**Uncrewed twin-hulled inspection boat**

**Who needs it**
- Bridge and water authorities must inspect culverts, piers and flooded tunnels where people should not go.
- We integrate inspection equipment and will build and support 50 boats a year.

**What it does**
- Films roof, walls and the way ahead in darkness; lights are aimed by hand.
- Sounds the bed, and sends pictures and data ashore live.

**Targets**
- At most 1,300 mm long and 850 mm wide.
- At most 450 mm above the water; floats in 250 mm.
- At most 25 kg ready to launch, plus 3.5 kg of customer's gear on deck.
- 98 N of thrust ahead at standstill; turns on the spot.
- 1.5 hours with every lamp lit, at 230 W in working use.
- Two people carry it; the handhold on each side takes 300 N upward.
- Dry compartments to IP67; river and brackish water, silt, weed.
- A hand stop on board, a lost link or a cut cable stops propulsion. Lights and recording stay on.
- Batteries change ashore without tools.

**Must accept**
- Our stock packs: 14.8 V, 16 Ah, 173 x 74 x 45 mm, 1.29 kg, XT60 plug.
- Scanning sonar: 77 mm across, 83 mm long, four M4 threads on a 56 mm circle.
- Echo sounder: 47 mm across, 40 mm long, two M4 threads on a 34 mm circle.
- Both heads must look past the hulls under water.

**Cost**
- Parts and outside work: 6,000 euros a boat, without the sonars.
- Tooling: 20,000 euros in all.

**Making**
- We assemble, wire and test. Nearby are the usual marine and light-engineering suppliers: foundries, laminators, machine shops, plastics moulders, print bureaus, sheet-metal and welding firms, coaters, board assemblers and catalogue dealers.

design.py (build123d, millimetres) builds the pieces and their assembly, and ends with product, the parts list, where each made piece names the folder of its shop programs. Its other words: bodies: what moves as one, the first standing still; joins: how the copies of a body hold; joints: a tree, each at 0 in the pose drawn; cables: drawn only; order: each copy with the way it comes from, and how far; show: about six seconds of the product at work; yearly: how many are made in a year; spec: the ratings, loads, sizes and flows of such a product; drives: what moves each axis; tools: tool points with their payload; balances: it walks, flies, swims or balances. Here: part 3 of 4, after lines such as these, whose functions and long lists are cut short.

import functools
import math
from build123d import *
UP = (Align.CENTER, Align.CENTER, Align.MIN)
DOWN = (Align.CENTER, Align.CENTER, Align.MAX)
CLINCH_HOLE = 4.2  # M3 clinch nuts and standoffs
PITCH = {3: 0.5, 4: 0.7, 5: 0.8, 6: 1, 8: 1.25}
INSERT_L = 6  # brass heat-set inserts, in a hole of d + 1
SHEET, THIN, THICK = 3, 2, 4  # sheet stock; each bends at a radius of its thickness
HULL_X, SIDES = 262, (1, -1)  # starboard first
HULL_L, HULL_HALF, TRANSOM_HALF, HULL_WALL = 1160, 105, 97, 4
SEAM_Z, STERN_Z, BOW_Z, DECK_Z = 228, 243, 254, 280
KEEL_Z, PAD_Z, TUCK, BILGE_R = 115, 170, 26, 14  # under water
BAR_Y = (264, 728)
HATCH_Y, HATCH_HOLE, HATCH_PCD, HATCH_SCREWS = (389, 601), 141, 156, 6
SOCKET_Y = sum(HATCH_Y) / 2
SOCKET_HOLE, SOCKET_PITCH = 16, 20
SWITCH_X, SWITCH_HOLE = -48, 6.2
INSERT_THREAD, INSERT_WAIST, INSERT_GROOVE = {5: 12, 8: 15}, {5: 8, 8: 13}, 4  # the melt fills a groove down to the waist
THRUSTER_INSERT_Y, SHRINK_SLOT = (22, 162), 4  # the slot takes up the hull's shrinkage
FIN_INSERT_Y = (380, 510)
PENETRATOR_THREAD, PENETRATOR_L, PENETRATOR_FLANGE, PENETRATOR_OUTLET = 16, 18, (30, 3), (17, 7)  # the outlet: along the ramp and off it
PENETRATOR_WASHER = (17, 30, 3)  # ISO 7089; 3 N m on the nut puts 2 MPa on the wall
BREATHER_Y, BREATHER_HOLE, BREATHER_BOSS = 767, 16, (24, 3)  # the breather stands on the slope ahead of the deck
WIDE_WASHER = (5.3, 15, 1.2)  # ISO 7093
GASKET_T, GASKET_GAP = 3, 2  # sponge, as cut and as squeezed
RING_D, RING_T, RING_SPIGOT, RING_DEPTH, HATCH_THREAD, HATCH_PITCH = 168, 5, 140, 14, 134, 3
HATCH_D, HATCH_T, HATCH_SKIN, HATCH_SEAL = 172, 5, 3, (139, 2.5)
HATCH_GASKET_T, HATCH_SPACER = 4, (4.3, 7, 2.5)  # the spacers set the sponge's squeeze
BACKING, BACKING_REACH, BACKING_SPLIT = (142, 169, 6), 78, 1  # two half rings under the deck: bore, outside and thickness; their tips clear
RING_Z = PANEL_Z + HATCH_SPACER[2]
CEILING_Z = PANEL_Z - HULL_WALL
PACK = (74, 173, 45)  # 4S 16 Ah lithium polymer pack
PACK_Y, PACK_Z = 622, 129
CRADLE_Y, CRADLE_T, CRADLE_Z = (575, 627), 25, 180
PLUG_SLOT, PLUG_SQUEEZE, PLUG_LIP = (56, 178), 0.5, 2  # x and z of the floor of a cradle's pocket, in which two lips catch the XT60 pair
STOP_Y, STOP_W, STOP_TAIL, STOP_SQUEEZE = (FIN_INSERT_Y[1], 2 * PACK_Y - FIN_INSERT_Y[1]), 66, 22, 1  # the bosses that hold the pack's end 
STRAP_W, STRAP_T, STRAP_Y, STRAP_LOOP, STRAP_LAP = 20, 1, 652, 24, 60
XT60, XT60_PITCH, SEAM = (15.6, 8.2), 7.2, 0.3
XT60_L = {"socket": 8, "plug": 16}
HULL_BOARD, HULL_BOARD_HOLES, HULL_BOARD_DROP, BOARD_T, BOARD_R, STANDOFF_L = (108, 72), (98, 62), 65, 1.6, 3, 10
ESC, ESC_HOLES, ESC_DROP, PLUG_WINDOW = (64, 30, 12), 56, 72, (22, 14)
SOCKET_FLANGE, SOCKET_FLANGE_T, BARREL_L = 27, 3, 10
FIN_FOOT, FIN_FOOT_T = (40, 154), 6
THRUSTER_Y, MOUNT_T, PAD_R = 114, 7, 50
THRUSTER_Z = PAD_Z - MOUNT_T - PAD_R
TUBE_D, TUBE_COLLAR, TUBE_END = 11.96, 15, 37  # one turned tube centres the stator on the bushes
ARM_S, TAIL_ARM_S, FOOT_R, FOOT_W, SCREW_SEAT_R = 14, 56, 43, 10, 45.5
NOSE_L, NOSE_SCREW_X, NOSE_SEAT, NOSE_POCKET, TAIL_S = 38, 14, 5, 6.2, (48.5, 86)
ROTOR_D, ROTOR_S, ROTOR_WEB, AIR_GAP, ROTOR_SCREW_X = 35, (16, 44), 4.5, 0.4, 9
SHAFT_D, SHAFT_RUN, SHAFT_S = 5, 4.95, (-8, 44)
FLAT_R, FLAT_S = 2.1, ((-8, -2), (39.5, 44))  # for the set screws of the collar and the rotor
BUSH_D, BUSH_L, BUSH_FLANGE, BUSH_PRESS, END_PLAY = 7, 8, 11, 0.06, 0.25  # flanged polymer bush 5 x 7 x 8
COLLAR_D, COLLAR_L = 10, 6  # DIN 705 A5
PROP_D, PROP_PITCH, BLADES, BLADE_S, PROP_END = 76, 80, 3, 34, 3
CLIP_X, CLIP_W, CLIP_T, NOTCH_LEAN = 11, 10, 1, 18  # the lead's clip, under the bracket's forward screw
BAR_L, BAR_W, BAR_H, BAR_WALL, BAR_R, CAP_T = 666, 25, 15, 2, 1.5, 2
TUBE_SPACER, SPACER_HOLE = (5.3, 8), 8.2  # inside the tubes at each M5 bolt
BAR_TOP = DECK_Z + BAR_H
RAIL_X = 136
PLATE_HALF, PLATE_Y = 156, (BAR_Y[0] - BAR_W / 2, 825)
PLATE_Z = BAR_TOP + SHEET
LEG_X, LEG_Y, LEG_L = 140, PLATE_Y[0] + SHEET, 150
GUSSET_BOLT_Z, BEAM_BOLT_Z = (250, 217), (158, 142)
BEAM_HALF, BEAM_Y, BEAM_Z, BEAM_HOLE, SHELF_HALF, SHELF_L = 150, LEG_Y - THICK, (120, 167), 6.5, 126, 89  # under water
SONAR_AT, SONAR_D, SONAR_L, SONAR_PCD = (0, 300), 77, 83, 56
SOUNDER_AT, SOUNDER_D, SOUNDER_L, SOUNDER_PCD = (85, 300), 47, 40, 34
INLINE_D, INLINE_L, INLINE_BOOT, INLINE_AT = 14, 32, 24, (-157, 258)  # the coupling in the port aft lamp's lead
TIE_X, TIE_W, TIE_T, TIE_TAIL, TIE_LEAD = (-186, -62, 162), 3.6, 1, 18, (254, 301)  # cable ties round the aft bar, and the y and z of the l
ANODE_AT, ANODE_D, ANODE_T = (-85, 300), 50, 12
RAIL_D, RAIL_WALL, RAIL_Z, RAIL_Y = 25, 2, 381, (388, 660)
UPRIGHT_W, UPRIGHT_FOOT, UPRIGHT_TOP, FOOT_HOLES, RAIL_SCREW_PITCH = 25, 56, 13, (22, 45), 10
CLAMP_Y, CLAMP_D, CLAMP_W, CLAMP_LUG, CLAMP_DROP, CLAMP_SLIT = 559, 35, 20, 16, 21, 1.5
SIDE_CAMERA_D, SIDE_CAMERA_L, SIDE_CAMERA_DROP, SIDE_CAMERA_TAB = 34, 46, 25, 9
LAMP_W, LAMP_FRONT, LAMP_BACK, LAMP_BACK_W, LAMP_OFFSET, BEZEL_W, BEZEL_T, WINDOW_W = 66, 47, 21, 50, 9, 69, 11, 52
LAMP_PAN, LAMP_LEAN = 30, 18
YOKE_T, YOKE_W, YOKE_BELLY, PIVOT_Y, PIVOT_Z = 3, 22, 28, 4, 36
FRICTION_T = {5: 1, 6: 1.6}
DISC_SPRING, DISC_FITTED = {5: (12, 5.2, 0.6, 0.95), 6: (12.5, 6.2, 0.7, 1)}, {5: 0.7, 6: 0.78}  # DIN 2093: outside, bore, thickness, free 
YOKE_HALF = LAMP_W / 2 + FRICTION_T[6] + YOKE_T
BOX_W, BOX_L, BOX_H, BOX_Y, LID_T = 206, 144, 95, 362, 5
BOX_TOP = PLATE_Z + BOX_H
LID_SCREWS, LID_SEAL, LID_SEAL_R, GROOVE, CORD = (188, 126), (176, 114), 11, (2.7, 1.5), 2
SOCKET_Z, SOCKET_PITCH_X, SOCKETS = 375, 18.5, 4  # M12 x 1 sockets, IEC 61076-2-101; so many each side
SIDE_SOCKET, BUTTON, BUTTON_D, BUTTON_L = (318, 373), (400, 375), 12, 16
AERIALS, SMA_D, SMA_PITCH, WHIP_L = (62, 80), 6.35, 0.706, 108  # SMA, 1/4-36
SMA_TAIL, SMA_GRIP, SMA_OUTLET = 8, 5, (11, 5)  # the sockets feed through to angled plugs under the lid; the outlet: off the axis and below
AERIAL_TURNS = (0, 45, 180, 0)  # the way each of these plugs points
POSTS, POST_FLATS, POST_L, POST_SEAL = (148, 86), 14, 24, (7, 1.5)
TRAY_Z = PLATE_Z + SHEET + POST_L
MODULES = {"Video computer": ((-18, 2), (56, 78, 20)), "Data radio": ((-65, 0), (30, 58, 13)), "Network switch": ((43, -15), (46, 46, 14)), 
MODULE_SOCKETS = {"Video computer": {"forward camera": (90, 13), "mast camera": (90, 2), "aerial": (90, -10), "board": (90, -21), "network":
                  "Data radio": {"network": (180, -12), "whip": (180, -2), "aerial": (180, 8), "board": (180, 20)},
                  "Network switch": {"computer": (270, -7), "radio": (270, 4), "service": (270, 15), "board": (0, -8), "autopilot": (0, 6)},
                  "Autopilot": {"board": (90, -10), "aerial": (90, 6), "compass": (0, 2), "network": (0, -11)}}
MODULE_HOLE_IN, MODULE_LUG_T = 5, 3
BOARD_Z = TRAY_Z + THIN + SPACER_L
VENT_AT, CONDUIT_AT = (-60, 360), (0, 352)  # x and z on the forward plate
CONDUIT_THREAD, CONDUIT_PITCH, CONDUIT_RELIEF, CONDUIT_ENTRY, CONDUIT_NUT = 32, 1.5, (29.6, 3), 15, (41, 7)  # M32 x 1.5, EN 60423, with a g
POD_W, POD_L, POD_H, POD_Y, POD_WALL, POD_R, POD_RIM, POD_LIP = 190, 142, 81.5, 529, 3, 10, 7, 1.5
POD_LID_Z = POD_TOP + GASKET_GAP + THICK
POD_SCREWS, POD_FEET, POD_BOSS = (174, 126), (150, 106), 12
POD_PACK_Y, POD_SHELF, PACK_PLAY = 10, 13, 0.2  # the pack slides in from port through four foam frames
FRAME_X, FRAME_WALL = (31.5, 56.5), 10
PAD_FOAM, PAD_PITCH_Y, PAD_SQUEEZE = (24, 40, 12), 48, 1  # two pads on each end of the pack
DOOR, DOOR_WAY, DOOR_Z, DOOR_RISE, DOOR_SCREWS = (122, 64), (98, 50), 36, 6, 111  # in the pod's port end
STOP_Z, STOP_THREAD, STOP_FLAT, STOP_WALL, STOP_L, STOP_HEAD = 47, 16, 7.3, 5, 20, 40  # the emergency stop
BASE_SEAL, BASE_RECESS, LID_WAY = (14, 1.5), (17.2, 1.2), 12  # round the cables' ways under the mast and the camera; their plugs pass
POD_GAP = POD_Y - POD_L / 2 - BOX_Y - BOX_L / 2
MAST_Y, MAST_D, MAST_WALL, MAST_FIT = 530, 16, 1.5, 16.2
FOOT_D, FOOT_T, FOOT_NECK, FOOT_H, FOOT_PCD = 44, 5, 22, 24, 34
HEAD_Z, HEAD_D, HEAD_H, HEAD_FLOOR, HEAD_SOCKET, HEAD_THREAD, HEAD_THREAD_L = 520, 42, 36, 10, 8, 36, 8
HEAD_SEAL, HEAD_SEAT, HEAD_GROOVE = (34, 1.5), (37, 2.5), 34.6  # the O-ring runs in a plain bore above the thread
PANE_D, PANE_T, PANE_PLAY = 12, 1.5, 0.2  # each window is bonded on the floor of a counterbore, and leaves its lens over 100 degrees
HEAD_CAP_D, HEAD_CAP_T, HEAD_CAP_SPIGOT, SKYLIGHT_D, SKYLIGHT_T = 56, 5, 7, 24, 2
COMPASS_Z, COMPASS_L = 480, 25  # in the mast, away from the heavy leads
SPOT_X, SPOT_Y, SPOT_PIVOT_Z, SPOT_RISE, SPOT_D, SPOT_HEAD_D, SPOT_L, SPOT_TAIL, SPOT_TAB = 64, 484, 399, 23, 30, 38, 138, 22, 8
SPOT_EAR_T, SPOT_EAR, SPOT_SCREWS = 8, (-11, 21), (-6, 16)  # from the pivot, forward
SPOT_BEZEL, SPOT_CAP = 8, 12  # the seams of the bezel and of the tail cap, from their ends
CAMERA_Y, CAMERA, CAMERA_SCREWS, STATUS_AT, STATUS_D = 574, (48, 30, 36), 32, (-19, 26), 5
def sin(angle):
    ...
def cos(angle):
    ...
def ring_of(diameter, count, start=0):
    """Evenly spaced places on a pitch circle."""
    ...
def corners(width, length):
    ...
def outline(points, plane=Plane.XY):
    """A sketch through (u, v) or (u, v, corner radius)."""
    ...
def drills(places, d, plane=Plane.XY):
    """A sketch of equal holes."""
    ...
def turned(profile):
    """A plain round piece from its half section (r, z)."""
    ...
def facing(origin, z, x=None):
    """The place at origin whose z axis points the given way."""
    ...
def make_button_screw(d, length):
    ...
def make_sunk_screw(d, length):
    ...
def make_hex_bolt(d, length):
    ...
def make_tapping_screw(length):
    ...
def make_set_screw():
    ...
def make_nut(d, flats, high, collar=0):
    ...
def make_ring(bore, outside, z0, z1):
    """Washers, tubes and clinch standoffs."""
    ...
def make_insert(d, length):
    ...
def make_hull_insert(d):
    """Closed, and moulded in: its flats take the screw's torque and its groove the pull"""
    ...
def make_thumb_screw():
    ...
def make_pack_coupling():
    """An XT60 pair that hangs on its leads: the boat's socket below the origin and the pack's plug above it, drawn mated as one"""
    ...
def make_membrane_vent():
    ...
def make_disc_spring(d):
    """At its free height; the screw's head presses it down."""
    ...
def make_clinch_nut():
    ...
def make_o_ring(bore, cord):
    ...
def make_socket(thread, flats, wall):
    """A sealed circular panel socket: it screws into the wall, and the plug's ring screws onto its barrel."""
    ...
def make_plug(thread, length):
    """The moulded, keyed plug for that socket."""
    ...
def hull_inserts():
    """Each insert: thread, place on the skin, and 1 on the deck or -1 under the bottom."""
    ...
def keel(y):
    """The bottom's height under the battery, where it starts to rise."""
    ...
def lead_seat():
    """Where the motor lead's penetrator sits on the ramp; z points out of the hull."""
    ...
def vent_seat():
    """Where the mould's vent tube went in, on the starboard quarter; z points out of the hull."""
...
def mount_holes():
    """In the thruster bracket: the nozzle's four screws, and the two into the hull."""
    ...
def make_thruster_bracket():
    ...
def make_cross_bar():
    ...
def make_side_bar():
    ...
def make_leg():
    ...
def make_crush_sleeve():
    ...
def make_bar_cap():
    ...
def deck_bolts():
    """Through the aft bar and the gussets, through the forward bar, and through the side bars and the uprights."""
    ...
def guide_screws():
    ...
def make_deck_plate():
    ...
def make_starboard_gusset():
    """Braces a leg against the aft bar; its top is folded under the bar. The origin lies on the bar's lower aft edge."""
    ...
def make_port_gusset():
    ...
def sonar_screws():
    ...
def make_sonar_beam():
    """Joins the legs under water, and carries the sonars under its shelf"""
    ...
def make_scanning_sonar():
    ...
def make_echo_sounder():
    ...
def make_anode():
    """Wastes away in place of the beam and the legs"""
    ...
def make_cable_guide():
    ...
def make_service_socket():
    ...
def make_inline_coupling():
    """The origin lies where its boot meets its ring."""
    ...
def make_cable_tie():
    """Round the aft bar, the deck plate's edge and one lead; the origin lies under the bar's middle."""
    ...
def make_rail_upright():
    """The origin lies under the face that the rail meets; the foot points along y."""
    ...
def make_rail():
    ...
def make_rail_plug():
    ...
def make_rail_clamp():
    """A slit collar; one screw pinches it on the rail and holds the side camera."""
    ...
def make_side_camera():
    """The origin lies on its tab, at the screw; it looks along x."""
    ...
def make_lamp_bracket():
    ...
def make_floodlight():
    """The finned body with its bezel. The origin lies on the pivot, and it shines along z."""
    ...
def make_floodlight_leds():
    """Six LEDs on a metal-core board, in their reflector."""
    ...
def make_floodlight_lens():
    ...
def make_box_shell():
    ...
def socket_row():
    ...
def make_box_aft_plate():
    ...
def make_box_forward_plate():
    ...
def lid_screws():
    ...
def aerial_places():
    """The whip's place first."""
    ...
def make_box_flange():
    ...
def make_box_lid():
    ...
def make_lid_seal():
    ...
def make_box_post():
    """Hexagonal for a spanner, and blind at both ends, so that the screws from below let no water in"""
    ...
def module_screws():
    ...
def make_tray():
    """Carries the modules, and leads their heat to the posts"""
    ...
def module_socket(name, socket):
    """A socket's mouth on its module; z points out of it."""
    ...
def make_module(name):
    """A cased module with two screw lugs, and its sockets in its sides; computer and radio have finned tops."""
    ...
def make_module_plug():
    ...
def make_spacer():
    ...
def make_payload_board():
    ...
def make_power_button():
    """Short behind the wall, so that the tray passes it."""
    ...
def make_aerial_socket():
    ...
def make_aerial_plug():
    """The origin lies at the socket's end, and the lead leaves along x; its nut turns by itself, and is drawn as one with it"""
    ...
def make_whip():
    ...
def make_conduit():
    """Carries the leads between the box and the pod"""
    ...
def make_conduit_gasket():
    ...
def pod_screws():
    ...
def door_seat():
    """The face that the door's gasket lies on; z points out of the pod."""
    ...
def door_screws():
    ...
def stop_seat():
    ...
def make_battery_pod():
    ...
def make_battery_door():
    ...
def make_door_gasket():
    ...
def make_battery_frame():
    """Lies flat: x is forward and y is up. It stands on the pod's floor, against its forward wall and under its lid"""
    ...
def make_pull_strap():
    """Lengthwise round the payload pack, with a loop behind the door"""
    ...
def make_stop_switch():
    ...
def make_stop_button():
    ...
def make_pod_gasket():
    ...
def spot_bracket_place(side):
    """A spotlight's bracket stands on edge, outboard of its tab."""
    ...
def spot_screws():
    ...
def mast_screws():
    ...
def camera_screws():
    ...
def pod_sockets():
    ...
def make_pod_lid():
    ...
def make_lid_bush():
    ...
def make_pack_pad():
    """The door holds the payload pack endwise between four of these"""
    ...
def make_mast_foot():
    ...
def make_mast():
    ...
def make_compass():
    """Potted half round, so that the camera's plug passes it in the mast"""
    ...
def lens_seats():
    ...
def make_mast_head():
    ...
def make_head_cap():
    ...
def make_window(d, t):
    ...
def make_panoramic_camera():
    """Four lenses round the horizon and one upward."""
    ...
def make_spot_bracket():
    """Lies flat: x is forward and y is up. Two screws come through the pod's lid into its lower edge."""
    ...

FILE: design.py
def make_spotlight():
    """The origin lies on the pivot, and it shines along y."""
    r, head, front = SPOT_D / 2, SPOT_HEAD_D / 2, SPOT_L - SPOT_TAIL
    barrel = Plane((0, 0, SPOT_RISE), x_dir=(0, 1, 0), z_dir=(1, 0, 0))
    with BuildPart() as spot:
        revolve(outline([(6 - SPOT_TAIL, 0), (6 - SPOT_TAIL, 9), (2 - SPOT_TAIL, 9), (2 - SPOT_TAIL, 8), (-SPOT_TAIL, 8), (-SPOT_TAIL, r - 2), (2 - SPOT_TAIL, r), (front - 34, r), (front - 24, head), (front - 1.5, head), (front, head - 1.5), (front, head - 5), (front - 2, head - 5), (front - 2, head - 4), (front - 5, head - 4), (front - 5, 0)], barrel), Axis(barrel.origin, (0, 1, 0)))
        for y, outside in ((front - SPOT_BEZEL, SPOT_HEAD_D), (SPOT_CAP - SPOT_TAIL, SPOT_D)):
            with Locations(facing((0, y, SPOT_RISE), (0, 1, 0))):
                add(make_ring(outside - 1, outside + 1, -0.4, 0.4), mode=Mode.SUBTRACT)
        extrude(outline([(-7, -7, 6), (7, -7, 6), (11, SPOT_RISE - r + 3), (-11, SPOT_RISE - r + 3)], Plane.YZ), amount=SPOT_TAB / 2, both=True)
        extrude(drills([(0, 0)], 5, Plane.YZ), amount=SPOT_TAB, both=True, mode=Mode.SUBTRACT)
    return spot.part


def make_spotlight_tail():
    return turned([(0, -6), (9, -6), (9, -2), (8, -2), (8, 0), (10, 0), (10, 3, 1.5), (4.5, 3), (4, 7), (0, 7)])


def make_forward_camera():
    with BuildPart() as camera:
        Box(*CAMERA, align=UP)
        fillet(camera.edges().filter_by(Axis.Y), 5)
        with Locations(facing((0, CAMERA[1] / 2, CAMERA[2] / 2 + 2), (0, 1, 0))):
            Cylinder(13, 10, align=UP)
            with Locations((0, 0, 10)):
                Cone(7, 11, 3, align=DOWN, mode=Mode.SUBTRACT)
        extrude(drills([(s * CAMERA_SCREWS / 2, 0) for s in SIDES], 3), amount=6, mode=Mode.SUBTRACT)
        with BuildSketch():  # groove for the O-ring
            Circle(BASE_RECESS[0] / 2)
            Circle(BASE_RECESS[0] / 2 - 2, mode=Mode.SUBTRACT)
        extrude(amount=BASE_RECESS[1], mode=Mode.SUBTRACT)
        extrude(drills([STATUS_AT], STATUS_D + 1, Plane.XZ.offset(CAMERA[1] / 2 - 1)), amount=-2, mode=Mode.SUBTRACT)
        extrude(drills([STATUS_AT], STATUS_D, Plane.XZ.offset(CAMERA[1] / 2)), amount=-1, mode=Mode.SUBTRACT)
    return camera.part


def make_status_light():
    r = STATUS_D / 2
    return turned([(0, -3), (r + 0.5, -3), (r + 0.5, -1), (r, -1), (r, 3, 2), (0, 3)])


# ---------------------------------------------------------------- places

AFT, FORWARD, ABOVE, BELOW = (0, -1, 0), (0, 1, 0), (0, 0, 1), (0, 0, -1)
FLIP = Rot(180, 0, 0)
HULLS = [Pos(s * HULL_X, 0, 0) for s in SIDES]
HATCHES = [hull * Pos(0, y, RING_Z) for hull in HULLS for y in HATCH_Y]
CARRIERS = [hull * Pos(0, SOCKET_Y, CEILING_Z) for hull in HULLS]
WALLS = [carrier * Location(carrier_wall()) for carrier in CARRIERS]
HULL_BOARDS = [wall * Pos(0, -HULL_BOARD_DROP, STANDOFF_L - THIN) for wall in WALLS]
THRUSTERS = [hull * facing((0, THRUSTER_Y, THRUSTER_Z), AFT) for hull in HULLS]
MOUNTS = [hull * Pos(0, sum(THRUSTER_INSERT_Y) / 2, PAD_Z) for hull in HULLS]
COLLARS = [thruster * Pos(0, 0, -1 - END_PLAY - COLLAR_L / 2) for thruster in THRUSTERS]
LEAD_CLIPS = [mount * Pos(*mount_holes()[1][1], -MOUNT_T - WIDE_WASHER[2]) for mount in MOUNTS]
CROSS_BARS = [Pos(0, BAR_Y[0], DECK_Z), Pos(0, BAR_Y[1], DECK_Z) * Rot(0, 0, 180)]
YOKES = [Pos(s * HULL_X, y, BAR_TOP) * Rot(0, 0, -s * (90 + end * LAMP_PAN)) for s in SIDES for y, end in zip(BAR_Y, (1, -1))]
LAMPS = [yoke * Pos(0, PIVOT_Y, PIVOT_Z) * Rot(-LAMP_LEAN, 0, 0) for yoke in YOKES]
UPRIGHTS = [Pos(s * RAIL_X, y, PLATE_Z) * Rot(0, 0, turn) for s in SIDES for y, turn in zip(RAIL_Y, (180, 0))]
BOX, POD = Pos(0, BOX_Y, PLATE_Z), Pos(0, POD_Y, PLATE_Z)
AFT_SOCKETS = [facing((x, BOX_Y - BOX_L / 2, SOCKET_Z), AFT) for x in socket_row()]
SIDE_SOCKETS = [facing((s * BOX_W / 2, *SIDE_SOCKET), (s, 0, 0)) for s in SIDES]
AERIAL_PLUGS = [Pos(x, BOX_Y + y, BOX_TOP - SMA_TAIL) * Rot(0, 0, turn) for (x, y), turn in zip(aerial_places(), AERIAL_TURNS)]
CONDUIT = facing((CONDUIT_AT[0], BOX_Y + BOX_L / 2, CONDUIT_AT[1]), FORWARD)
POD_SOCKETS = [Pos(x, POD_Y + y, POD_LID_Z) for x, y in pod_sockets()]
HEAD = Pos(0, MAST_Y, HEAD_Z) * Rot(0, 0, 45)
SPOTS = [Pos(s * SPOT_X, SPOT_Y, SPOT_PIVOT_Z) for s in SIDES]
SERVICE_PLUG = facing((24, 212, 257), (-sin(48), 0, cos(48)), FORWARD)
INLINE = facing((*INLINE_AT, PLATE_Z + INLINE_D / 2), (1, 0, 0))
RAMPS = [hull * Location(lead_seat()) for hull in HULLS]
BREATHERS = [hull * Location(breather_seat()) for hull in HULLS]
MOTOR_PLUGS = [hull * facing((0, HATCH_Y[0] - 9, 170), FORWARD) for hull in HULLS]  # under the aft hatches
PACK_PLUGS = [*[hull * facing((-PLUG_SLOT[0], CRADLE_Y[0] + (XT60_L["plug"] - XT60_L["socket"]) / 2, PLUG_SLOT[1] + XT60[1] / 2), AFT) for hull in HULLS],
              POD * facing((-52, -43, DOOR_Z), (-1, 0, 0), ABOVE)]  # in a cradle under each forward hatch, and behind the pod's door
POD_PACK = POD * Pos(POD_W / 2 - POD_WALL - PAD_FOAM[2] + PAD_SQUEEZE - PACK[1] / 2, POD_PACK_Y, POD_SHELF)
POD_DOOR, STOP = POD * Location(door_seat()), POD * Location(stop_seat())
MODULE_PLACES = {name: Pos(x, BOX_Y + y, TRAY_Z + THIN) for name, ((x, y), _) in MODULES.items()}
MODULE_PLUGS = {(name, socket): MODULE_PLACES[name] * module_socket(name, socket) for name in MODULES for socket in MODULE_SOCKETS[name]}


def across(place, s, distance):
    """On a pivot that runs along x: so far out on that side, with z outward."""
    return place * facing((s * distance, 0, 0), (s, 0, 0))


def inserts_of(size):
    return [hull * facing(place, (0, 0, way)) for hull in HULLS for d, place, way in hull_inserts() if d == size]


def leg_bolts(heights=GUSSET_BOLT_Z + BEAM_BOLT_Z):
    return [(s * LEG_X, z) for z in heights for s in SIDES]


if __name__ == "__main__":
    button, sunk, tapping = functools.cache(make_button_screw), functools.cache(make_sunk_screw), functools.cache(make_tapping_screw)
    part = functools.cache(lambda make, *sizes: make(*sizes))
    lock_nut, brass_insert, tube_spacer = make_nut(5, 8, 4.7, 1.5), make_insert(3, INSERT_L), make_ring(*TUBE_SPACER, BAR_WALL, BAR_H)
    wide_washer = make_ring(*WIDE_WASHER[:2], 0, WIDE_WASHER[2])
    aft_bolts, forward_bolts, foot_bolts = deck_bolts()
    assembly = Compound(children=[
        *[p * part(make_hull) for p in HULLS],  # Hull
        *[p * part(make_hull_insert, 8) for p in inserts_of(8)],  # Frame insert
        *[p * part(make_hull_insert, 5) for p in inserts_of(5)],  # Bottom insert
        *[p * Location(vent_seat()) * part(make_vent_plug) for p in HULLS],  # Vent plug
        *[p * part(make_breather_boss) for p in BREATHERS],  # Breather boss
        *[p * Pos(0, 0, BREATHER_BOSS[1]) * part(make_membrane_vent) for p in BREATHERS],  # Hull breather
        *[p * Pos(0, 0, CEILING_Z - RING_Z - BACKING[2]) * Rot(0, 0, turn) * part(make_hatch_backing) for p in HATCHES for turn in (0, 180)],  # Hatch backing
        *[p * Pos(0, 0, -(HATCH_GASKET_T + HATCH_SPACER[2]) / 2) * part(make_hatch_gasket) for p in HATCHES],  # Hatch gasket
        *[p * Pos(x, y) * part(make_ring, *HATCH_SPACER[:2], -HATCH_SPACER[2], 0) for p in HATCHES for x, y in ring_of(HATCH_PCD, HATCH_SCREWS)],  # Hatch spacer
        *[p * part(make_hatch_ring) for p in HATCHES],  # Hatch ring
        *[p * Pos(x, y, RING_T) * sunk(4, 20) for p in HATCHES for x, y in ring_of(HATCH_PCD, HATCH_SCREWS)],  # Hatch screw with sealant
        *[p * Pos(0, 0, RING_T - 0.4 * HATCH_SEAL[1]) * part(make_o_ring, *HATCH_SEAL) for p in HATCHES],  # Hatch seal
        *[p * Pos(0, 0, RING_T) * part(make_hatch_lid) for p in HATCHES],  # Hatch lid
        *[p * Pos(0, sum(FIN_INSERT_Y) / 2, KEEL_Z) * part(make_fin) for p in HULLS],  # Fin
        *[p * Pos(0, y, KEEL_Z - FIN_FOOT_T) * FLIP * wide_washer for p in HULLS for y in FIN_INSERT_Y],  # Fin washer
        *[p * Pos(0, y, KEEL_Z - FIN_FOOT_T - WIDE_WASHER[2]) * FLIP * button(5, 16) for p in HULLS for y in FIN_INSERT_Y],  # Fin screw with thread lock

        *[p * facing((0, y + s * CRADLE_T / 2, KEEL_Z + HULL_WALL), (0, -s, 0), (s, 0, 0)) * part(make_battery_cradle) for p in HULLS for y in CRADLE_Y for s in SIDES],  # Battery cradle
        *[p * Pos(0, HATCH_Y[1], KEEL_Z + HULL_WALL) * part(make_battery_bed) for p in HULLS],  # Battery bed
        *[p * Pos(0, y, keel(y + STOP_TAIL) + HULL_WALL) * Rot(0, 0, turn) * part(make_battery_stop) for p in HULLS for y, turn in zip(STOP_Y, (0, 180))],  # Battery stop
        *[p * Pos(0, PACK_Y, PACK_Z) * part(make_pack) for p in HULLS],  # Drive battery
        *[p * Pos(0, STRAP_Y, PACK_Z) * part(make_lifting_strap) for p in HULLS],  # Lifting strap
        *[p * Pos(0, HATCH_Y[1], PACK_Z) * part(make_hold_down_strap) for p in HULLS],  # Hold-down strap
        *[p * part(make_pack_coupling) for p in PACK_PLUGS],  # Pack coupling
        *[p * part(make_controller_plate) for p in CARRIERS],  # Controller plate
        *[p * Pos(x, y, -THIN) * FLIP * part(make_clinch_nut) for p in CARRIERS for x, y in corners(SOCKET_PITCH, SOCKET_PITCH)],  # Clinch nut
        *[p * Pos(x, y, -STANDOFF_L) * part(make_ring, 3, CLINCH_HOLE, 0, STANDOFF_L) for p in HULL_BOARDS for x, y in corners(*HULL_BOARD_HOLES)],  # Standoff
        *[p * part(make_hull_board) for p in HULL_BOARDS],  # Hull board
        *[p * Pos(x, y, BOARD_T) * button(3, 6) for p in HULL_BOARDS for x, y in corners(*HULL_BOARD_HOLES)],  # Hull board screw
        *[p * Pos(0, -ESC_DROP, -THIN) * FLIP * part(make_speed_controller) for p in WALLS],  # Speed controller
        *[p * Pos(s * ESC_HOLES / 2, -ESC_DROP, 0) * button(3, 6) for p in WALLS for s in SIDES],  # Controller screw with thread lock
        *[p * Pos(SWITCH_X, 0, -THIN) * part(make_deck_switch) for p in CARRIERS],  # Deck switch
        *[p * Pos(SWITCH_X, 0, HULL_WALL) * part(make_nut, 6, 10, 4) for p in CARRIERS],  # Switch nut
        *[p * Pos(SWITCH_X, 0, HULL_WALL) * part(make_switch_boot) for p in CARRIERS],  # Switch boot
        *[p * Pos(0, 0, HULL_WALL) * part(make_deck_socket) for p in CARRIERS],  # Deck socket
        *[p * Pos(x, y, HULL_WALL + SOCKET_FLANGE_T) * button(3, 12) for p in CARRIERS for x, y in corners(SOCKET_PITCH, SOCKET_PITCH)],  # Socket screw with O-ring
        *[p * part(make_penetrator) for p in RAMPS],  # Penetrator
        *[p * Pos(0, 0, -HULL_WALL) * FLIP * part(make_ring, *PENETRATOR_WASHER[:2], 0, PENETRATOR_WASHER[2]) for p in RAMPS],  # Penetrator washer
        *[p * Pos(0, 0, -HULL_WALL - PENETRATOR_WASHER[2]) * FLIP * part(make_nut, PENETRATOR_THREAD, 24, 8) for p in RAMPS],  # Penetrator nut with thread lock
        *[p * part(make_motor_coupling) for p in MOTOR_PLUGS],  # Motor coupling

        *[p * part(make_thruster_base) for p in THRUSTERS],  # Thruster base
        *[p * part(make_stator_tube) for p in THRUSTERS],  # Stator tube
        *[p * part(make_stator_key) for p in THRUSTERS],  # Stator key
        *[p * part(make_stator) for p in THRUSTERS],  # Motor stator
        *[p * part(make_lead_potting) for p in THRUSTERS],  # Lead potting
        *[p * end * part(make_bush) for p in THRUSTERS for end in (FLIP, Pos(0, 0, TUBE_END))],  # Shaft bush
        *[p * part(make_rotor) for p in THRUSTERS],  # Motor rotor
        *[p * part(make_propeller_shaft) for p in THRUSTERS],  # Propeller shaft
        *[p * part(make_collar) for p in COLLARS],  # Shaft collar
        *[p * facing((0, -FLAT_R - 3, 0), AFT) * part(make_set_screw) for p in COLLARS],  # Collar set screw with thread lock
        *[p * facing((0, -FLAT_R - 3, ROTOR_S[1] - ROTOR_WEB / 2), AFT) * part(make_set_screw) for p in THRUSTERS],  # Rotor set screw with thread lock
        THRUSTERS[0] * make_starboard_propeller(),  # Starboard propeller-1
        THRUSTERS[1] * make_port_propeller(),  # Port propeller-1
        *[p * Pos(s * ROTOR_SCREW_X, 0, ROTOR_S[1] + PROP_END) * button(3, 8) for p in THRUSTERS for s in SIDES],  # Hub screw with thread lock
        *[p * part(make_nose_cone) for p in THRUSTERS],  # Nose cone
        *[p * Pos(s * NOSE_SCREW_X, 0, -NOSE_SEAT) * FLIP * tapping(13) for p in THRUSTERS for s in SIDES],  # Nose screw
        *[p * part(make_nozzle) for p in THRUSTERS],  # Nozzle
        *[p * part(make_tail_cone) for p in THRUSTERS],  # Tail cone
        *[p * Location(radial(angle, SCREW_SEAT_R, s)) * tapping(9.5) for p in THRUSTERS for angle, s in nozzle_arms()],  # Arm screw
        *[p * Pos(x, y, -MOUNT_T) * brass_insert for p in MOUNTS for x, y in mount_holes()[0]],  # Pad insert
        *[p * part(make_thruster_bracket) for p in MOUNTS],  # Thruster bracket
        *[p * Pos(x, y) * sunk(3, 12) for p in MOUNTS for x, y in mount_holes()[0]],  # Pad screw with thread lock
        *[p * Pos(x, y, -MOUNT_T) * FLIP * wide_washer for p in MOUNTS for x, y in mount_holes()[1]],  # Thruster washer
        *[p * part(make_lead_clip) for p in LEAD_CLIPS],  # Lead clip
        *[p * Pos(x, y, -MOUNT_T - WIDE_WASHER[2] - clip) * FLIP * button(5, 16) for p in MOUNTS for (x, y), clip in zip(mount_holes()[1], (0, CLIP_T))],  # Thruster screw with thread lock

        *[p * part(make_cross_bar) for p in CROSS_BARS],  # Cross bar
        *[Pos(s * RAIL_X, sum(BAR_Y) / 2, DECK_Z) * Rot(0, 0, 90) * part(make_side_bar) for s in SIDES],  # Side bar
        *[Pos(s * HULL_X, y, DECK_Z) * part(make_crush_sleeve) for s in SIDES for y in BAR_Y],  # Crush sleeve
        *[facing((s * BAR_L / 2, y, DECK_Z + BAR_H / 2), (s, 0, 0)) * part(make_bar_cap) for s in SIDES for y in BAR_Y],  # Bar cap
        *[Pos(x, y, DECK_Z) * tube_spacer for x, y in aft_bolts + forward_bolts + foot_bolts],  # Bar spacer
        Pos(0, 0, BAR_TOP) * make_deck_plate(),  # Deck plate-1
        Pos(0, PLATE_Y[0], DECK_Z) * make_starboard_gusset(),  # Starboard gusset-1
        Pos(0, PLATE_Y[0], DECK_Z) * make_port_gusset(),  # Port gusset-1
        *[Pos(x, y, PLATE_Z) * button(5, 30) for x, y in aft_bolts],  # Gusset bolt
        *[Pos(x, y, DECK_Z - SHEET) * FLIP * lock_nut for x, y in aft_bolts],  # Gusset nut
        *[Pos(x, y, PLATE_Z) * button(5, 25) for x, y in forward_bolts],  # Deck bolt
        *[Pos(x, y, DECK_Z) * FLIP * lock_nut for x, y in forward_bolts],  # Deck nut
        *[facing((s * LEG_X, LEG_Y + BAR_H, DECK_Z - LEG_L / 2), AFT, ABOVE) * part(make_leg) for s in SIDES],  # Leg
        *[facing((x, LEG_Y + BAR_H, z), AFT) * tube_spacer for x, z in leg_bolts()],  # Leg spacer
        *[facing((x, PLATE_Y[0], z), AFT) * button(5, 25) for x, z in leg_bolts(GUSSET_BOLT_Z)],  # Leg bolt
        *[facing((x, BEAM_Y, z), AFT) * button(5, 30) for x, z in leg_bolts(BEAM_BOLT_Z)],  # Beam bolt
        *[facing((x, LEG_Y + BAR_H, z), FORWARD) * lock_nut for x, z in leg_bolts()],  # Leg nut
        Pos(0, BEAM_Y, BEAM_Z[0]) * make_sonar_beam(),  # Sonar beam-1
        Pos(*SONAR_AT, BEAM_Z[0]) * make_scanning_sonar(),  # Scanning sonar-1
        Pos(*SOUNDER_AT, BEAM_Z[0]) * make_echo_sounder(),  # Echo sounder-1
        *[Pos(x, y, BEAM_Z[0] + THICK) * button(4, 10) for x, y in sonar_screws()],  # Sonar screw with thread lock
        Pos(*ANODE_AT, BEAM_Z[0]) * FLIP * make_anode(),  # Anode-1
        Pos(*ANODE_AT, BEAM_Z[0] - ANODE_T) * FLIP * button(5, 25),  # Anode bolt-1
        Pos(*ANODE_AT, BEAM_Z[0] + THICK) * lock_nut,  # Anode nut-1
        Pos(0, PLATE_Y[0], PLATE_Z) * make_cable_guide(),  # Cable guide-1
        *[Pos(x, y, PLATE_Z + THIN) * button(3, 5) for x, y in guide_screws()],  # Guide screw with thread lock
        SERVICE_PLUG * make_service_socket(),  # Service socket-1
        INLINE * make_inline_coupling(),  # Lamp coupling-1
        *[Pos(x, BAR_Y[0], DECK_Z) * part(make_cable_tie) for x in TIE_X],  # Cable tie

        *[p * part(make_rail_upright) for p in UPRIGHTS],  # Rail upright
        *[facing((s * RAIL_X, RAIL_Y[0], RAIL_Z), FORWARD) * part(make_rail) for s in SIDES],  # Rail
        *[p * facing((0, 0, RAIL_Z - PLATE_Z), FORWARD) * part(make_rail_plug) for p in UPRIGHTS],  # Rail plug
        *[p * facing((0, THICK, RAIL_Z - PLATE_Z + s * RAIL_SCREW_PITCH / 2), FORWARD) * button(4, 12) for p in UPRIGHTS for s in SIDES],  # Rail screw with thread lock
        *[Pos(x, y, PLATE_Z + THICK) * button(5, 30) for x, y in foot_bolts],  # Foot bolt
        *[Pos(x, y, DECK_Z) * FLIP * lock_nut for x, y in foot_bolts],  # Foot nut
        Pos(RAIL_X, CLAMP_Y, RAIL_Z) * make_rail_clamp(),  # Rail clamp-1
        Pos(RAIL_X + CLAMP_LUG / 2, CLAMP_Y, RAIL_Z - CLAMP_DROP) * make_side_camera(),  # Side camera-1
        facing((RAIL_X - CLAMP_LUG / 2, CLAMP_Y, RAIL_Z - CLAMP_DROP), (-1, 0, 0)) * button(5, 25),  # Clamp screw with thread lock-1

        *[p * part(make_lamp_bracket) for p in YOKES],  # Lamp bracket
        *[p * Pos(0, 0, YOKE_T) * part(make_hex_bolt, 8, 30) for p in YOKES],  # Hull bolt with thread lock
        *[p * part(make_floodlight) for p in LAMPS],  # Floodlight
        *[p * Pos(0, -LAMP_OFFSET, LAMP_FRONT - BEZEL_T - 2) * part(make_floodlight_leds) for p in LAMPS],  # Floodlight LED
        *[p * Pos(0, -LAMP_OFFSET, LAMP_FRONT - 4) * part(make_floodlight_lens) for p in LAMPS],  # Floodlight lens
        *[across(p, s, LAMP_W / 2) * part(make_ring, 6.4, 12, 0, FRICTION_T[6]) for p in LAMPS for s in SIDES],  # Lamp friction washer
        *[across(p, s, YOKE_HALF) * part(make_disc_spring, 6) for p in LAMPS for s in SIDES],  # Lamp disc spring
        *[across(p, s, YOKE_HALF + DISC_FITTED[6]) * button(6, 14) for p in LAMPS for s in SIDES],  # Lamp pivot screw

        BOX * make_box_shell(),  # Box shell-1
        BOX * facing((0, THICK - BOX_L / 2, 0), AFT) * make_box_aft_plate(),  # Box aft plate-1
        BOX * facing((0, BOX_L / 2, 0), AFT) * make_box_forward_plate(),  # Box forward plate-1
        BOX * Pos(0, 0, BOX_H) * make_box_flange(),  # Box flange-1
        CONDUIT * make_conduit(),  # Conduit-1
        CONDUIT * Pos(0, 0, POD_GAP - GASKET_T) * make_conduit_gasket(),  # Conduit gasket-1
        CONDUIT * Pos(0, 0, POD_GAP + POD_RIM) * make_nut(CONDUIT_THREAD, *CONDUIT_NUT),  # Conduit nut-1
        facing((VENT_AT[0], BOX_Y + BOX_L / 2, VENT_AT[1]), FORWARD) * part(make_membrane_vent),  # Box vent-1
        *[p * part(make_socket, 12, 14, THICK) for p in AFT_SOCKETS],  # Box socket
        *[p * Pos(0, 0, SOCKET_FLANGE_T) * part(make_plug, 12, 28) for p in AFT_SOCKETS],  # Box plug
        *[p * part(make_socket, 16, 19, SHEET) for p in SIDE_SOCKETS],  # Hull socket
        *[p * Pos(0, 0, SOCKET_FLANGE_T) * part(make_plug, 16, 32) for p in SIDE_SOCKETS + [c * Pos(0, 0, HULL_WALL) for c in CARRIERS]],  # Hull plug
        facing((BOX_W / 2, *BUTTON), (1, 0, 0)) * make_power_button(),  # Power button-1
        *[BOX * Pos(x, y, SHEET + 0.4 * POST_SEAL[1]) * part(make_o_ring, *POST_SEAL) for x, y in corners(*POSTS)],  # Post seal
        *[BOX * Pos(x, y, SHEET) * part(make_box_post) for x, y in corners(*POSTS)],  # Box post
        *[BOX * Pos(x, y, -SHEET) * FLIP * button(4, 16) for x, y in corners(*POSTS)],  # Box screw with thread lock
        Pos(0, BOX_Y, TRAY_Z) * make_tray(),  # Tray-1
        *[Pos(x, BOX_Y + y, TRAY_Z) * FLIP * part(make_clinch_nut) for x, y in module_screws()],  # Tray nut
        MODULE_PLACES["Video computer"] * make_module("Video computer"),  # Video computer-1
        MODULE_PLACES["Data radio"] * make_module("Data radio"),  # Data radio-1
        MODULE_PLACES["Network switch"] * make_module("Network switch"),  # Network switch-1
        MODULE_PLACES["Autopilot"] * make_module("Autopilot"),  # Autopilot-1
        *[Pos(x, BOX_Y + y, TRAY_Z + THIN + MODULE_LUG_T) * button(3, 8) for x, y in module_screws()],  # Module screw with thread lock
        *[p * part(make_module_plug) for p in MODULE_PLUGS.values()],  # Module plug
        *[Pos(x, BOX_Y + y, TRAY_Z + THIN) * part(make_spacer) for x, y in corners(*POSTS)],  # Board spacer
        Pos(0, BOX_Y, BOARD_Z) * make_payload_board(),  # Payload board-1
        *[Pos(x, BOX_Y + y, BOARD_Z + BOARD_T) * button(3, 6) for x, y in corners(*POSTS)],  # Payload board screw
        Pos(0, BOX_Y, BOX_TOP + GROOVE[1] / 2) * make_lid_seal(),  # Lid seal-1
        Pos(0, BOX_Y, BOX_TOP) * make_box_lid(),  # Box lid-1
        *[Pos(x, BOX_Y + y, BOX_TOP + LID_T) * sunk(3, 10) for x, y in lid_screws()],  # Lid screw
        *[Pos(x, BOX_Y + y, BOX_TOP + LID_T) * part(make_aerial_socket) for x, y in aerial_places()[1:]],  # Aerial socket
        Pos(0, BOX_Y, BOX_TOP + LID_T) * Pos(aerial_places()[0]) * part(make_aerial_socket),  # Whip socket-1
        *[p * part(make_aerial_plug) for p in AERIAL_PLUGS],  # Aerial plug
        Pos(0, BOX_Y, BOX_TOP + LID_T + 2) * Pos(aerial_places()[0]) * make_whip(),  # Whip aerial-1

        POD * make_battery_pod(),  # Battery pod-1
        *[POD * Pos(x, y) * FLIP * part(make_insert, 4, INSERT_L) for x, y in corners(*POD_FEET)],  # Pod foot insert
        *[POD * Pos(x, y, -SHEET) * FLIP * button(4, 10) for x, y in corners(*POD_FEET)],  # Pod screw with thread lock
        *[POD * Pos(x, y, POD_H) * brass_insert for x, y in pod_screws()],  # Pod rim insert
        *[POD_DOOR * Pos(x, y) * part(make_insert, 4, INSERT_L) for x, y in door_screws()],  # Door insert
        *[POD * facing((s * x - CRADLE_T / 2, 0, 0), (1, 0, 0)) * part(make_battery_frame) for s in SIDES for x in FRAME_X],  # Battery frame
        POD_PACK * Rot(0, 0, 90) * part(make_pack),  # Payload battery-1
        POD_PACK * make_pull_strap(),  # Pull strap-1
        *[POD_PACK * facing((s * (PACK[1] / 2 - PAD_SQUEEZE), k * PAD_PITCH_Y / 2, PACK[2] / 2), (s, 0, 0)) * part(make_pack_pad) for s in SIDES for k in SIDES],  # Battery pad
        POD_DOOR * make_door_gasket(),  # Door gasket-1
        POD_DOOR * Pos(0, 0, GASKET_GAP) * make_battery_door(),  # Battery door-1
        *[POD_DOOR * Pos(x, y, GASKET_GAP + THICK) * part(make_thumb_screw) for x, y in door_screws()],  # Door screw
        STOP * make_stop_switch(),  # Stop switch-1
        STOP * make_stop_button(),  # Stop button-1
        STOP * Pos(0, 0, -STOP_WALL) * FLIP * make_nut(STOP_THREAD, 19, 4),  # Stop nut-1
        POD * Pos(0, 0, POD_H - (GASKET_T - GASKET_GAP) / 2) * make_pod_gasket(),  # Pod gasket-1
        POD * Pos(0, 0, POD_H + GASKET_GAP) * make_pod_lid(),  # Pod lid-1
        *[Pos(x, POD_Y + y, POD_LID_Z) * button(3, 12) for x, y in pod_screws()],  # Pod lid screw
        *[p * part(make_socket, 12, 14, THICK) for p in POD_SOCKETS],  # Pod socket
        *[p * Pos(0, 0, SOCKET_FLANGE_T) * part(make_plug, 12, 28) for p in POD_SOCKETS],  # Pod plug
        *[Pos(0, y, POD_LID_Z - THICK) * part(make_lid_bush) for y in (CAMERA_Y, MAST_Y)],  # Lid bush
        Pos(0, CAMERA_Y, POD_LID_Z) * make_forward_camera(),  # Forward camera-1
        facing((STATUS_AT[0], CAMERA_Y - CAMERA[1] / 2, POD_LID_Z + STATUS_AT[1]), AFT) * make_status_light(),  # Status LED-1
        *[Pos(x, POD_Y + y, POD_LID_Z - THICK) * FLIP * button(3, 8) for x, y in camera_screws()],  # Camera screw with O-ring
        *[Pos(0, y, POD_LID_Z + BASE_RECESS[1] / 2) * part(make_o_ring, *BASE_SEAL) for y in (CAMERA_Y, MAST_Y)],  # Base seal
        Pos(0, MAST_Y, POD_LID_Z) * make_mast_foot(),  # Mast foot-1
        *[Pos(x, POD_Y + y, POD_LID_Z - THICK) * FLIP * button(3, 8) for x, y in mast_screws()],  # Mast screw with O-ring
        Pos(0, MAST_Y, POD_LID_Z + FOOT_T) * make_mast(),  # Mast-1
        Pos(0, MAST_Y, COMPASS_Z) * make_compass(),  # Compass-1
        HEAD * make_mast_head(),  # Mast head-1
        *[HEAD * p * part(make_window, PANE_D, PANE_T) for p in lens_seats()],  # Head window
        HEAD * Pos(0, 0, HEAD_FLOOR) * make_panoramic_camera(),  # Panoramic camera-1
        HEAD * Pos(0, 0, HEAD_H) * make_head_cap(),  # Head cap-1
        HEAD * Pos(0, 0, HEAD_H - 1) * make_o_ring(*HEAD_SEAL),  # Head seal-1
        HEAD * Pos(0, 0, HEAD_H + HEAD_CAP_T - 0.5) * make_window(SKYLIGHT_D, SKYLIGHT_T),  # Top window-1
        *[spot_bracket_place(s) * part(make_spot_bracket) for s in SIDES],  # Spotlight bracket
        *[Pos(p) * Pos(0, 0, -THICK) * FLIP * button(4, 10) for p in spot_screws()],  # Bracket screw with O-ring
        *[p * part(make_spotlight) for p in SPOTS],  # Spotlight
        *[p * facing((0, -SPOT_TAIL, SPOT_RISE), AFT) * part(make_spotlight_tail) for p in SPOTS],  # Spotlight tail
        *[p * facing((0, SPOT_L - SPOT_TAIL - 2, SPOT_RISE), FORWARD) * part(make_window, SPOT_HEAD_D - 8, 3) for p in SPOTS],  # Spotlight lens
        *[across(p, s, SPOT_TAB / 2) * part(make_ring, 5.3, 10, 0, FRICTION_T[5]) for p, s in zip(SPOTS, SIDES)],  # Spot friction washer
        *[across(p, s, SPOT_TAB / 2 + FRICTION_T[5] + SPOT_EAR_T) * part(make_disc_spring, 5) for p, s in zip(SPOTS, SIDES)],  # Spot disc spring
        *[across(p, s, SPOT_TAB / 2 + FRICTION_T[5] + SPOT_EAR_T + DISC_FITTED[5]) * button(5, 16) for p, s in zip(SPOTS, SIDES)],  # Spot pivot screw
    ])


# ---------------------------------------------------------------- product

def each(name, count, start=0):
    return [f"{name}-{start + k + 1}" for k in range(count)]


def of(k, name, count=1):
    """The copies of a piece that belong to hull, lamp or rail number k."""
    return each(name, count, k * count)


def point(place, x=0, y=0, z=0):
    return [round(v, 2) for v in (place * Pos(x, y, z)).position]


def way(place, x=0, y=0, z=1):
    return [round(v, 4) for v in (place * Pos(x, y, z)).position - place.position]


def made(name, material, finish, **more):
    return {name: {"folder": name.lower().replace(" ", "_"), "material": material, "finish": finish, **more}}


def bought(name, what, material, finish, grams=None, *threads):
    return {name: {"bought": what, "material": material, "finish": finish, **({"grams": grams} if grams else {}), **({"threads": list(threads)} if threads else {})}}


def stainless(what, *names):
    return {name: {"bought": what, "material": "stainless steel 316", "finish": "stainless steel"} for name in names}


def thread(male, d, start, end, pitch=None):
    """Along z between two heights, or between two points."""
    start, end = ([0, 0, v] if isinstance(v, (int, float)) else list(v) for v in (start, end))
    return {"male": male, "d": d, "pitch": pitch or PITCH[d], "from": start, "to": end}


def tapped(d, places, z0, z1):
    return [thread(False, d, (x, y, z0), (x, y, z1)) for x, y in places]


def put(copies, come_from=None, travel=None, **more):
    return {"put": [copies] if isinstance(copies, str) else copies, **({"from": list(come_from), "travel": travel} if come_from else {}), **more}


def group(name, steps, come_from, travel, **more):
    """Built aside, then put on as one."""
    return [{"group": name, "steps": steps}, put("@" + name, come_from, travel, **more)]


def cable(d, *points, start="frame", finish="black rubber"):
    """A smooth run through points; the first lies on the body start."""
    spots = [Vector(*p) for p in points]
    along = [(b - a) / (b - a).length ** 2 for a, b in zip(spots, spots[1:])]
    ways = [w.normalized() for w in (along[0], *(a + b for a, b in zip(along, along[1:])), along[-1])]
    return {"d": d, "finish": finish, "through": [[start if k == 0 else "frame", [round(v, 1) for v in p], [round(v, 3) for v in w]] for k, (p, w) in enumerate(zip(spots, ways))]}


ALU, SHEET_ALU, BLACK, BARE, PRINTED = "aluminium 6061-T6", "aluminium 5052-H32", "#1c1d20 paint", "aluminium", "#202124 plastic"
GREY_BLACK = "#34363d paint"
FOAM = "foam"  # closed-cell: EPDM sponge for the gaskets, polyethylene round the packs
LOCKED, SEALED = " with thread lock", " with O-ring"  # a sealing screw has the sizes of ISO 7380; the O-ring in the groove under its head is left undrawn
BEDDED = " with sealant"  # marine sealant fills the screw's way from its countersink to its thread, and is left undrawn
FLOOD, SPOT, MOTOR = "LED floodlight, 3 inch cube, 9-32 V 18 W, IP67", "LED spotlight 10-30 V 5 W, IP68", "sensorless brushless outrunner motor 2818, coated for running flooded, 14.8 V 300 W"
PACK_NAME = "lithium polymer battery 4S 14.8 V 16 Ah, with protection board, thermistor, balance plug and XT60 plug"
STOP_NAME, VENT_NAME = "emergency stop switch for a 16 mm hole, 40 mm mushroom, latching, twist to release, two positive-opening contacts 30 V 2 A, IP67", "membrane vent M12 x 1 with O-ring, IP68"
TUBE_SPACER_NAME, CAMERA_NAME = "round spacer 8 x 5.3 x 13", "waterproof USB camera 5 V 1 W"
BOOT, FEED_THROUGH = "sealing boot for toggle switches, moulded round an M6 x 0.75 nut", "sealed SMA bulkhead adapter, socket to socket, with O-ring"
SIDE_NAMES = ("starboard", "port")
LAMP_NAMES = [f"{side} {end} lamp" for side in SIDE_NAMES for end in ("aft", "forward")]
PROPELLERS = ["Starboard propeller-1", "Port propeller-1"]

pieces = {
    **made("Hull", "HDPE", "#e6d422 plastic"), **made("Vent plug", "HDPE", "black plastic"), **made("Hatch gasket", FOAM, "black foam"), **made("Hatch backing", SHEET_ALU, BARE), **made("Fin", "PA12", PRINTED),
    **made("Battery cradle", FOAM, "dark grey foam"), **made("Battery bed", FOAM, "dark grey foam"), **made("Battery stop", FOAM, "dark grey foam"), **made("Controller plate", SHEET_ALU, BARE), **made("Hull board", "FR4", "green plastic"),
    **made("Thruster base", "PA12", PRINTED), **made("Stator tube", "stainless steel 316", "stainless steel"), **made("Nose cone", "PA12", PRINTED), **made("Tail cone", "PA12", PRINTED), **made("Nozzle", "PA12", PRINTED),
    **made("Starboard propeller", "PA12", PRINTED), **made("Port propeller", "PA12", PRINTED), **made("Propeller shaft", "stainless steel 316", "stainless steel"), **made("Thruster bracket", "acetal (POM)", "black plastic"),
    **made("Cross bar", ALU, GREY_BLACK), **made("Side bar", ALU, GREY_BLACK), **made("Leg", ALU, GREY_BLACK), **made("Crush sleeve", "stainless steel 316", "stainless steel"), **made("Deck plate", SHEET_ALU, BARE),
    **made("Starboard gusset", SHEET_ALU, GREY_BLACK), **made("Port gusset", SHEET_ALU, GREY_BLACK), **made("Sonar beam", SHEET_ALU, GREY_BLACK), **made("Cable guide", SHEET_ALU, GREY_BLACK),

    **made("Rail upright", SHEET_ALU, BARE), **made("Rail", ALU, "#3a3b3a anodised aluminium"), **made("Rail plug", ALU, BARE), **made("Rail clamp", "PA12", PRINTED), **made("Lamp bracket", "stainless steel 316", "#6a6c70 stainless steel"),
    **made("Box shell", SHEET_ALU, BARE), **made("Box aft plate", SHEET_ALU, BARE), **made("Box forward plate", SHEET_ALU, BARE), **made("Box flange", SHEET_ALU, BARE), **made("Box lid", ALU, BARE),
    **made("Conduit", ALU, BARE, threads=[thread(True, CONDUIT_THREAD, POD_GAP - GASKET_GAP + CONDUIT_RELIEF[1], POD_GAP + CONDUIT_ENTRY, CONDUIT_PITCH)]),
    **made("Conduit gasket", FOAM, "black foam"), **made("Box post", ALU, BARE), **made("Tray", SHEET_ALU, BARE), **made("Payload board", "FR4", "green plastic"),
    **made("Battery pod", "PA12", BLACK), **made("Pod gasket", FOAM, "black foam"), **made("Pod lid", SHEET_ALU, "#1e1f22 anodised aluminium"), **made("Battery pad", FOAM, "dark grey foam"),
    **made("Battery frame", FOAM, "dark grey foam"), **made("Battery door", SHEET_ALU, "#1e1f22 anodised aluminium"), **made("Door gasket", FOAM, "black foam"),
    **made("Mast foot", ALU, "#1e1f22 anodised aluminium"), **made("Mast", ALU, "#1e1f22 anodised aluminium"), **made("Spotlight bracket", SHEET_ALU, "#1e1f22 anodised aluminium"),
    **made("Mast head", ALU, "#1e1f22 anodised aluminium", threads=[thread(False, HEAD_THREAD, HEAD_H - HEAD_SEAT[1], HEAD_H - HEAD_THREAD_L, 1)]),
    **made("Head cap", ALU, "#1e1f22 anodised aluminium", threads=[thread(True, HEAD_THREAD, -2, -HEAD_CAP_SPIGOT, 1)]),

    **{k: v for name, d, grams in (("Frame insert", 8, 38), ("Bottom insert", 5, 13))
       for k, v in bought(name, f"closed, grooved hexagon insert M{d} for rotational moulding", "stainless steel 316", "stainless steel", grams, thread(False, d, 0, -INSERT_THREAD[d])).items()},
    **bought("Hatch spacer", "round spacer 7 x 4.3 x 2.5", "stainless steel 316", "stainless steel", 0.5),
    **bought("Breather boss", "spin-weld fitting with an M12 x 1 thread", "HDPE", "black plastic", 1.5, thread(False, 12, BREATHER_BOSS[1], -HULL_WALL - 1, 1)),
    **bought("Hull breather", VENT_NAME, "PA6", "black plastic", 3, thread(True, 12, 0, -7, 1)),
    **bought("Fin washer", "large washer ISO 7093, size 5", "stainless steel 316", "stainless steel", 1.5), **bought("Thruster washer", "large washer ISO 7093, size 5", "stainless steel 316", "stainless steel", 1.5),
    **{name: {"bought": what, "material": "webbing", "finish": "#d9772b fabric", "grams": 6} for name, what in (("Lifting strap", "battery strap 20 mm with a lifting loop"), ("Pull strap", "battery strap 20 mm with a pull loop"))},
    **bought("Hold-down strap", "back-to-back hook-and-loop tape 20 x 320", "webbing", "black fabric", 4),
    **bought("Hatch ring", "ring of a 5 inch screw-out deck plate", "ASA", "black plastic", 65, thread(False, HATCH_THREAD, RING_T, -RING_DEPTH, HATCH_PITCH)),
    **bought("Hatch lid", "lid of a 5 inch screw-out deck plate", "ASA", "black plastic", 125, thread(True, HATCH_THREAD, 0, -14, HATCH_PITCH)),
    **bought("Hatch seal", "ORING 139x2.5", "rubber EPDM", "black rubber"), **bought("Base seal", "ORING 14x1.5", "rubber EPDM", "black rubber"),
    **bought("Post seal", "ORING 7x1.5", "rubber EPDM", "black rubber"), **bought("Head seal", "ORING 34x1.5", "rubber EPDM", "black rubber"),
    **bought("Lid seal", "O-ring 176 x 2, laid in the lid's groove", "rubber EPDM", "black rubber", 2),
    **bought("Drive battery", PACK_NAME, "PVC", "#2a4f9a plastic", 1290), **bought("Payload battery", PACK_NAME, "PVC", "#2a4f9a plastic", 1290),  # pouch cells in a PVC sleeve
    **bought("Speed controller", "reversible brushless speed controller 7-26 V 30 A, potted", ALU, "#1e1f22 anodised aluminium", 45, *tapped(3, [(s * ESC_HOLES / 2, 0) for s in SIDES], 0, 6)),
    **bought("Deck switch", "sealed toggle switch 28 V 5 A, M6 bush with O-ring, IP67", "stainless steel 303", "stainless steel", 8, thread(True, 6, 0, 10, 0.75)),
    **bought("Switch nut", BOOT, "brass C360", "black rubber", 1.6, thread(False, 6, 0, 4, 0.75)), **bought("Switch boot", BOOT, "silicone", "black rubber", 0.4),
    **bought("Lid bush", "ribbed cable bush for a 12 mm hole", "PA6", "black plastic", 0.2),
    **bought("Pack coupling", "XT60 cable plug and socket, 30 A", "PA6", "#e8c21a plastic", 7), **bought("Motor coupling", "keyed three-pole cable plug and socket, 30 A", "PA6", "#e8c21a plastic", 10),
    **bought("Module plug", "keyed, locking cable plug", "PA6", "white plastic", 0.4),  # coaxial, network and supply plugs are drawn alike
    **bought("Lamp coupling", "inline plug and socket M12 with boot, IP68", "PA6-GF30", "#7b8088 plastic", 16),
    "Cable tie": {"bought": "cable tie 3.6 x 140, weatherproof", "material": "PA6", "finish": "black plastic", "grams": 0.6, "flexible": True},
    **bought("Anode", "disc anode 50 x 12, aluminium-zinc-indium", "aluminium A356", "#9a9da1 aluminium", 56),
    **bought("Deck socket", "keyed 4-pin flange socket M16 with gasket, IP68", "PA6-GF30", "black plastic", 14, thread(True, 16, SOCKET_FLANGE_T, SOCKET_FLANGE_T + BARREL_L, 1)),
    **bought("Hull socket", "keyed 4-pin panel socket M16 with O-ring, IP68", "PA6-GF30", "black plastic", 12, thread(True, 16, 0, -SHEET - 4, 1), thread(True, 16, SOCKET_FLANGE_T, SOCKET_FLANGE_T + BARREL_L, 1)),
    **bought("Hull plug", "keyed 4-pin cable plug M16, IP68", "PA6-GF30", "black plastic", 14, thread(False, 16, 0, BARREL_L, 1)),
    **bought("Box socket", "keyed 8-pin panel socket M12 with O-ring, 2 A a pin, IP68", "stainless steel 316", "stainless steel", 12, thread(True, 12, 0, -THICK - 4, 1), thread(True, 12, SOCKET_FLANGE_T, SOCKET_FLANGE_T + BARREL_L, 1)),
    **bought("Box plug", "keyed 8-pin cable plug M12, 2 A a pin, IP68", "PA6-GF30", "black plastic", 9, thread(False, 12, 0, BARREL_L, 1)),
    **bought("Penetrator", "potted right-angle cable penetrator M16 with O-ring", "stainless steel 316", "stainless steel", 55, thread(True, PENETRATOR_THREAD, 0, -PENETRATOR_L, 1.5)),
    **bought("Stator key", "parallel key DIN 6885 A 2 x 2 x 20", "stainless steel 316", "stainless steel", 0.6),
    **bought("Motor stator", MOTOR, "electrical steel M270-35A", "#2f5d3a paint", 70),
    **bought("Lead potting", "polyurethane potting resin", "resin", "black plastic", 0.4), **bought("Lead clip", "rubber-lined cable clamp (P-clip) 6 x 10", "stainless steel 316", "stainless steel", 2),
    **bought("Motor rotor", MOTOR, "stainless steel 430", "blackened steel", 72, *tapped(3, [(s * ROTOR_SCREW_X, 0) for s in SIDES], ROTOR_S[1], ROTOR_S[1] - ROTOR_WEB),
             thread(False, 3, *[(0, -d / 2, ROTOR_S[1] - ROTOR_WEB / 2) for d in (ROTOR_D, SHAFT_D)])),
    **bought("Shaft bush", "flanged polymer plain bearing 5 x 7 x 8, for use under water", "acetal (POM)", "dark grey plastic", 0.4),
    **bought("Shaft collar", "shaft collar DIN 705 A5", "stainless steel 316", "stainless steel", 2.6, thread(False, 3, (0, -COLLAR_D / 2, 0), (0, -SHAFT_D / 2, 0))),
    **bought("Bar spacer", TUBE_SPACER_NAME, ALU, BARE, 1), **bought("Leg spacer", TUBE_SPACER_NAME + ", anodised", ALU, BARE, 1),
    **bought("Bar cap", "ribbed tube plug 25 x 15", "LDPE", "black plastic", 1.6),
    **bought("Scanning sonar", "scanning sonar 750 kHz, 11-25 V 5 W", ALU, "black plastic", 510, *tapped(4, ring_of(SONAR_PCD, 4, 45), 0, -9)),
    **bought("Echo sounder", "echo sounder 115 kHz, 11-25 V 1 W", ALU, "black plastic", 135, *tapped(4, ring_of(SOUNDER_PCD, 2), 0, -9)),
    **bought("Side camera", "waterproof network camera 9-24 V 2 W", ALU, "black plastic", 85, thread(False, 5, (0, 0, 0), (SIDE_CAMERA_TAB, 0, 0))),
    **bought("Status LED", CAMERA_NAME, "PC", "#2a48ff plastic", 0.2),
    **bought("Forward camera", CAMERA_NAME, ALU, "black plastic", 95, *tapped(3, [(s * CAMERA_SCREWS / 2, 0) for s in SIDES], 0, 6)),
    **bought("Panoramic camera", "panoramic USB camera module 5 V 1.5 W", "PC", "black plastic", 30),
    **bought("Head window", "glass window 12 x 1.5", "glass", "clear", 0.4), **bought("Top window", "glass window 24 x 2", "glass", "clear", 2.3),
    **bought("Floodlight", FLOOD, "aluminium A380", BLACK, 380, *[thread(False, 6, (s * LAMP_W / 2, 0, 0), (s * (LAMP_W / 2 - 10), 0, 0)) for s in SIDES]),
    **bought("Floodlight LED", FLOOD, "PC", "white plastic", 25), **bought("Floodlight lens", FLOOD, "PC", "clear", 11),
    **bought("Spotlight", SPOT, ALU, "#1e1f22 anodised aluminium", 140, thread(False, 5, (-SPOT_TAB / 2, 0, 0), (SPOT_TAB / 2, 0, 0))),
    **bought("Spotlight tail", SPOT, "stainless steel 316", "stainless steel", 8), **bought("Spotlight lens", SPOT, "PC", "clear", 3),
    **bought("Box vent", VENT_NAME, "PA6", "black plastic", 3, thread(True, 12, 0, -7, 1)),
    **bought("Power button", "latching push-button switch M12 with O-ring, 36 V 2 A, IP67", "PC", "#22b8e6 plastic", 10, thread(True, BUTTON_D, 0, -10, 1)),
    **bought("Stop switch", STOP_NAME, "PA6", "#e8c21a plastic", 16, thread(True, STOP_THREAD, 0, -11, 1)), **bought("Stop button", STOP_NAME, "PA6", "#c0281e plastic", 12),
    **bought("Stop nut", "lock nut M16 x 1", "PA6-GF30", "black plastic", 1, thread(False, STOP_THREAD, 0, 4, 1)),
    **bought("Conduit nut", "lock nut M32 x 1.5", "PA6-GF30", "black plastic", 6, thread(False, CONDUIT_THREAD, 0, CONDUIT_NUT[1], CONDUIT_PITCH)),
    **bought("Door screw", "captive knurled thumb screw M4 x 12", "stainless steel 316", "stainless steel", 9, thread(True, 4, 0, -12)),
    **bought("Compass", "potted three-axis compass 5 V", "PC", "black plastic", 4),
    **bought("Aerial socket", FEED_THROUGH, "stainless steel 316", "gold", 5, thread(True, SMA_D, 0, -LID_T - SMA_TAIL, SMA_PITCH)),
    **bought("Whip socket", FEED_THROUGH, "stainless steel 316", "gold", 5, thread(True, SMA_D, 0, -LID_T - SMA_TAIL, SMA_PITCH), thread(True, SMA_D, 2, 9, SMA_PITCH)),
    **bought("Aerial plug", "right-angle SMA cable plug", "brass C360", "gold", 3, thread(False, SMA_D, 0, SMA_GRIP, SMA_PITCH)),
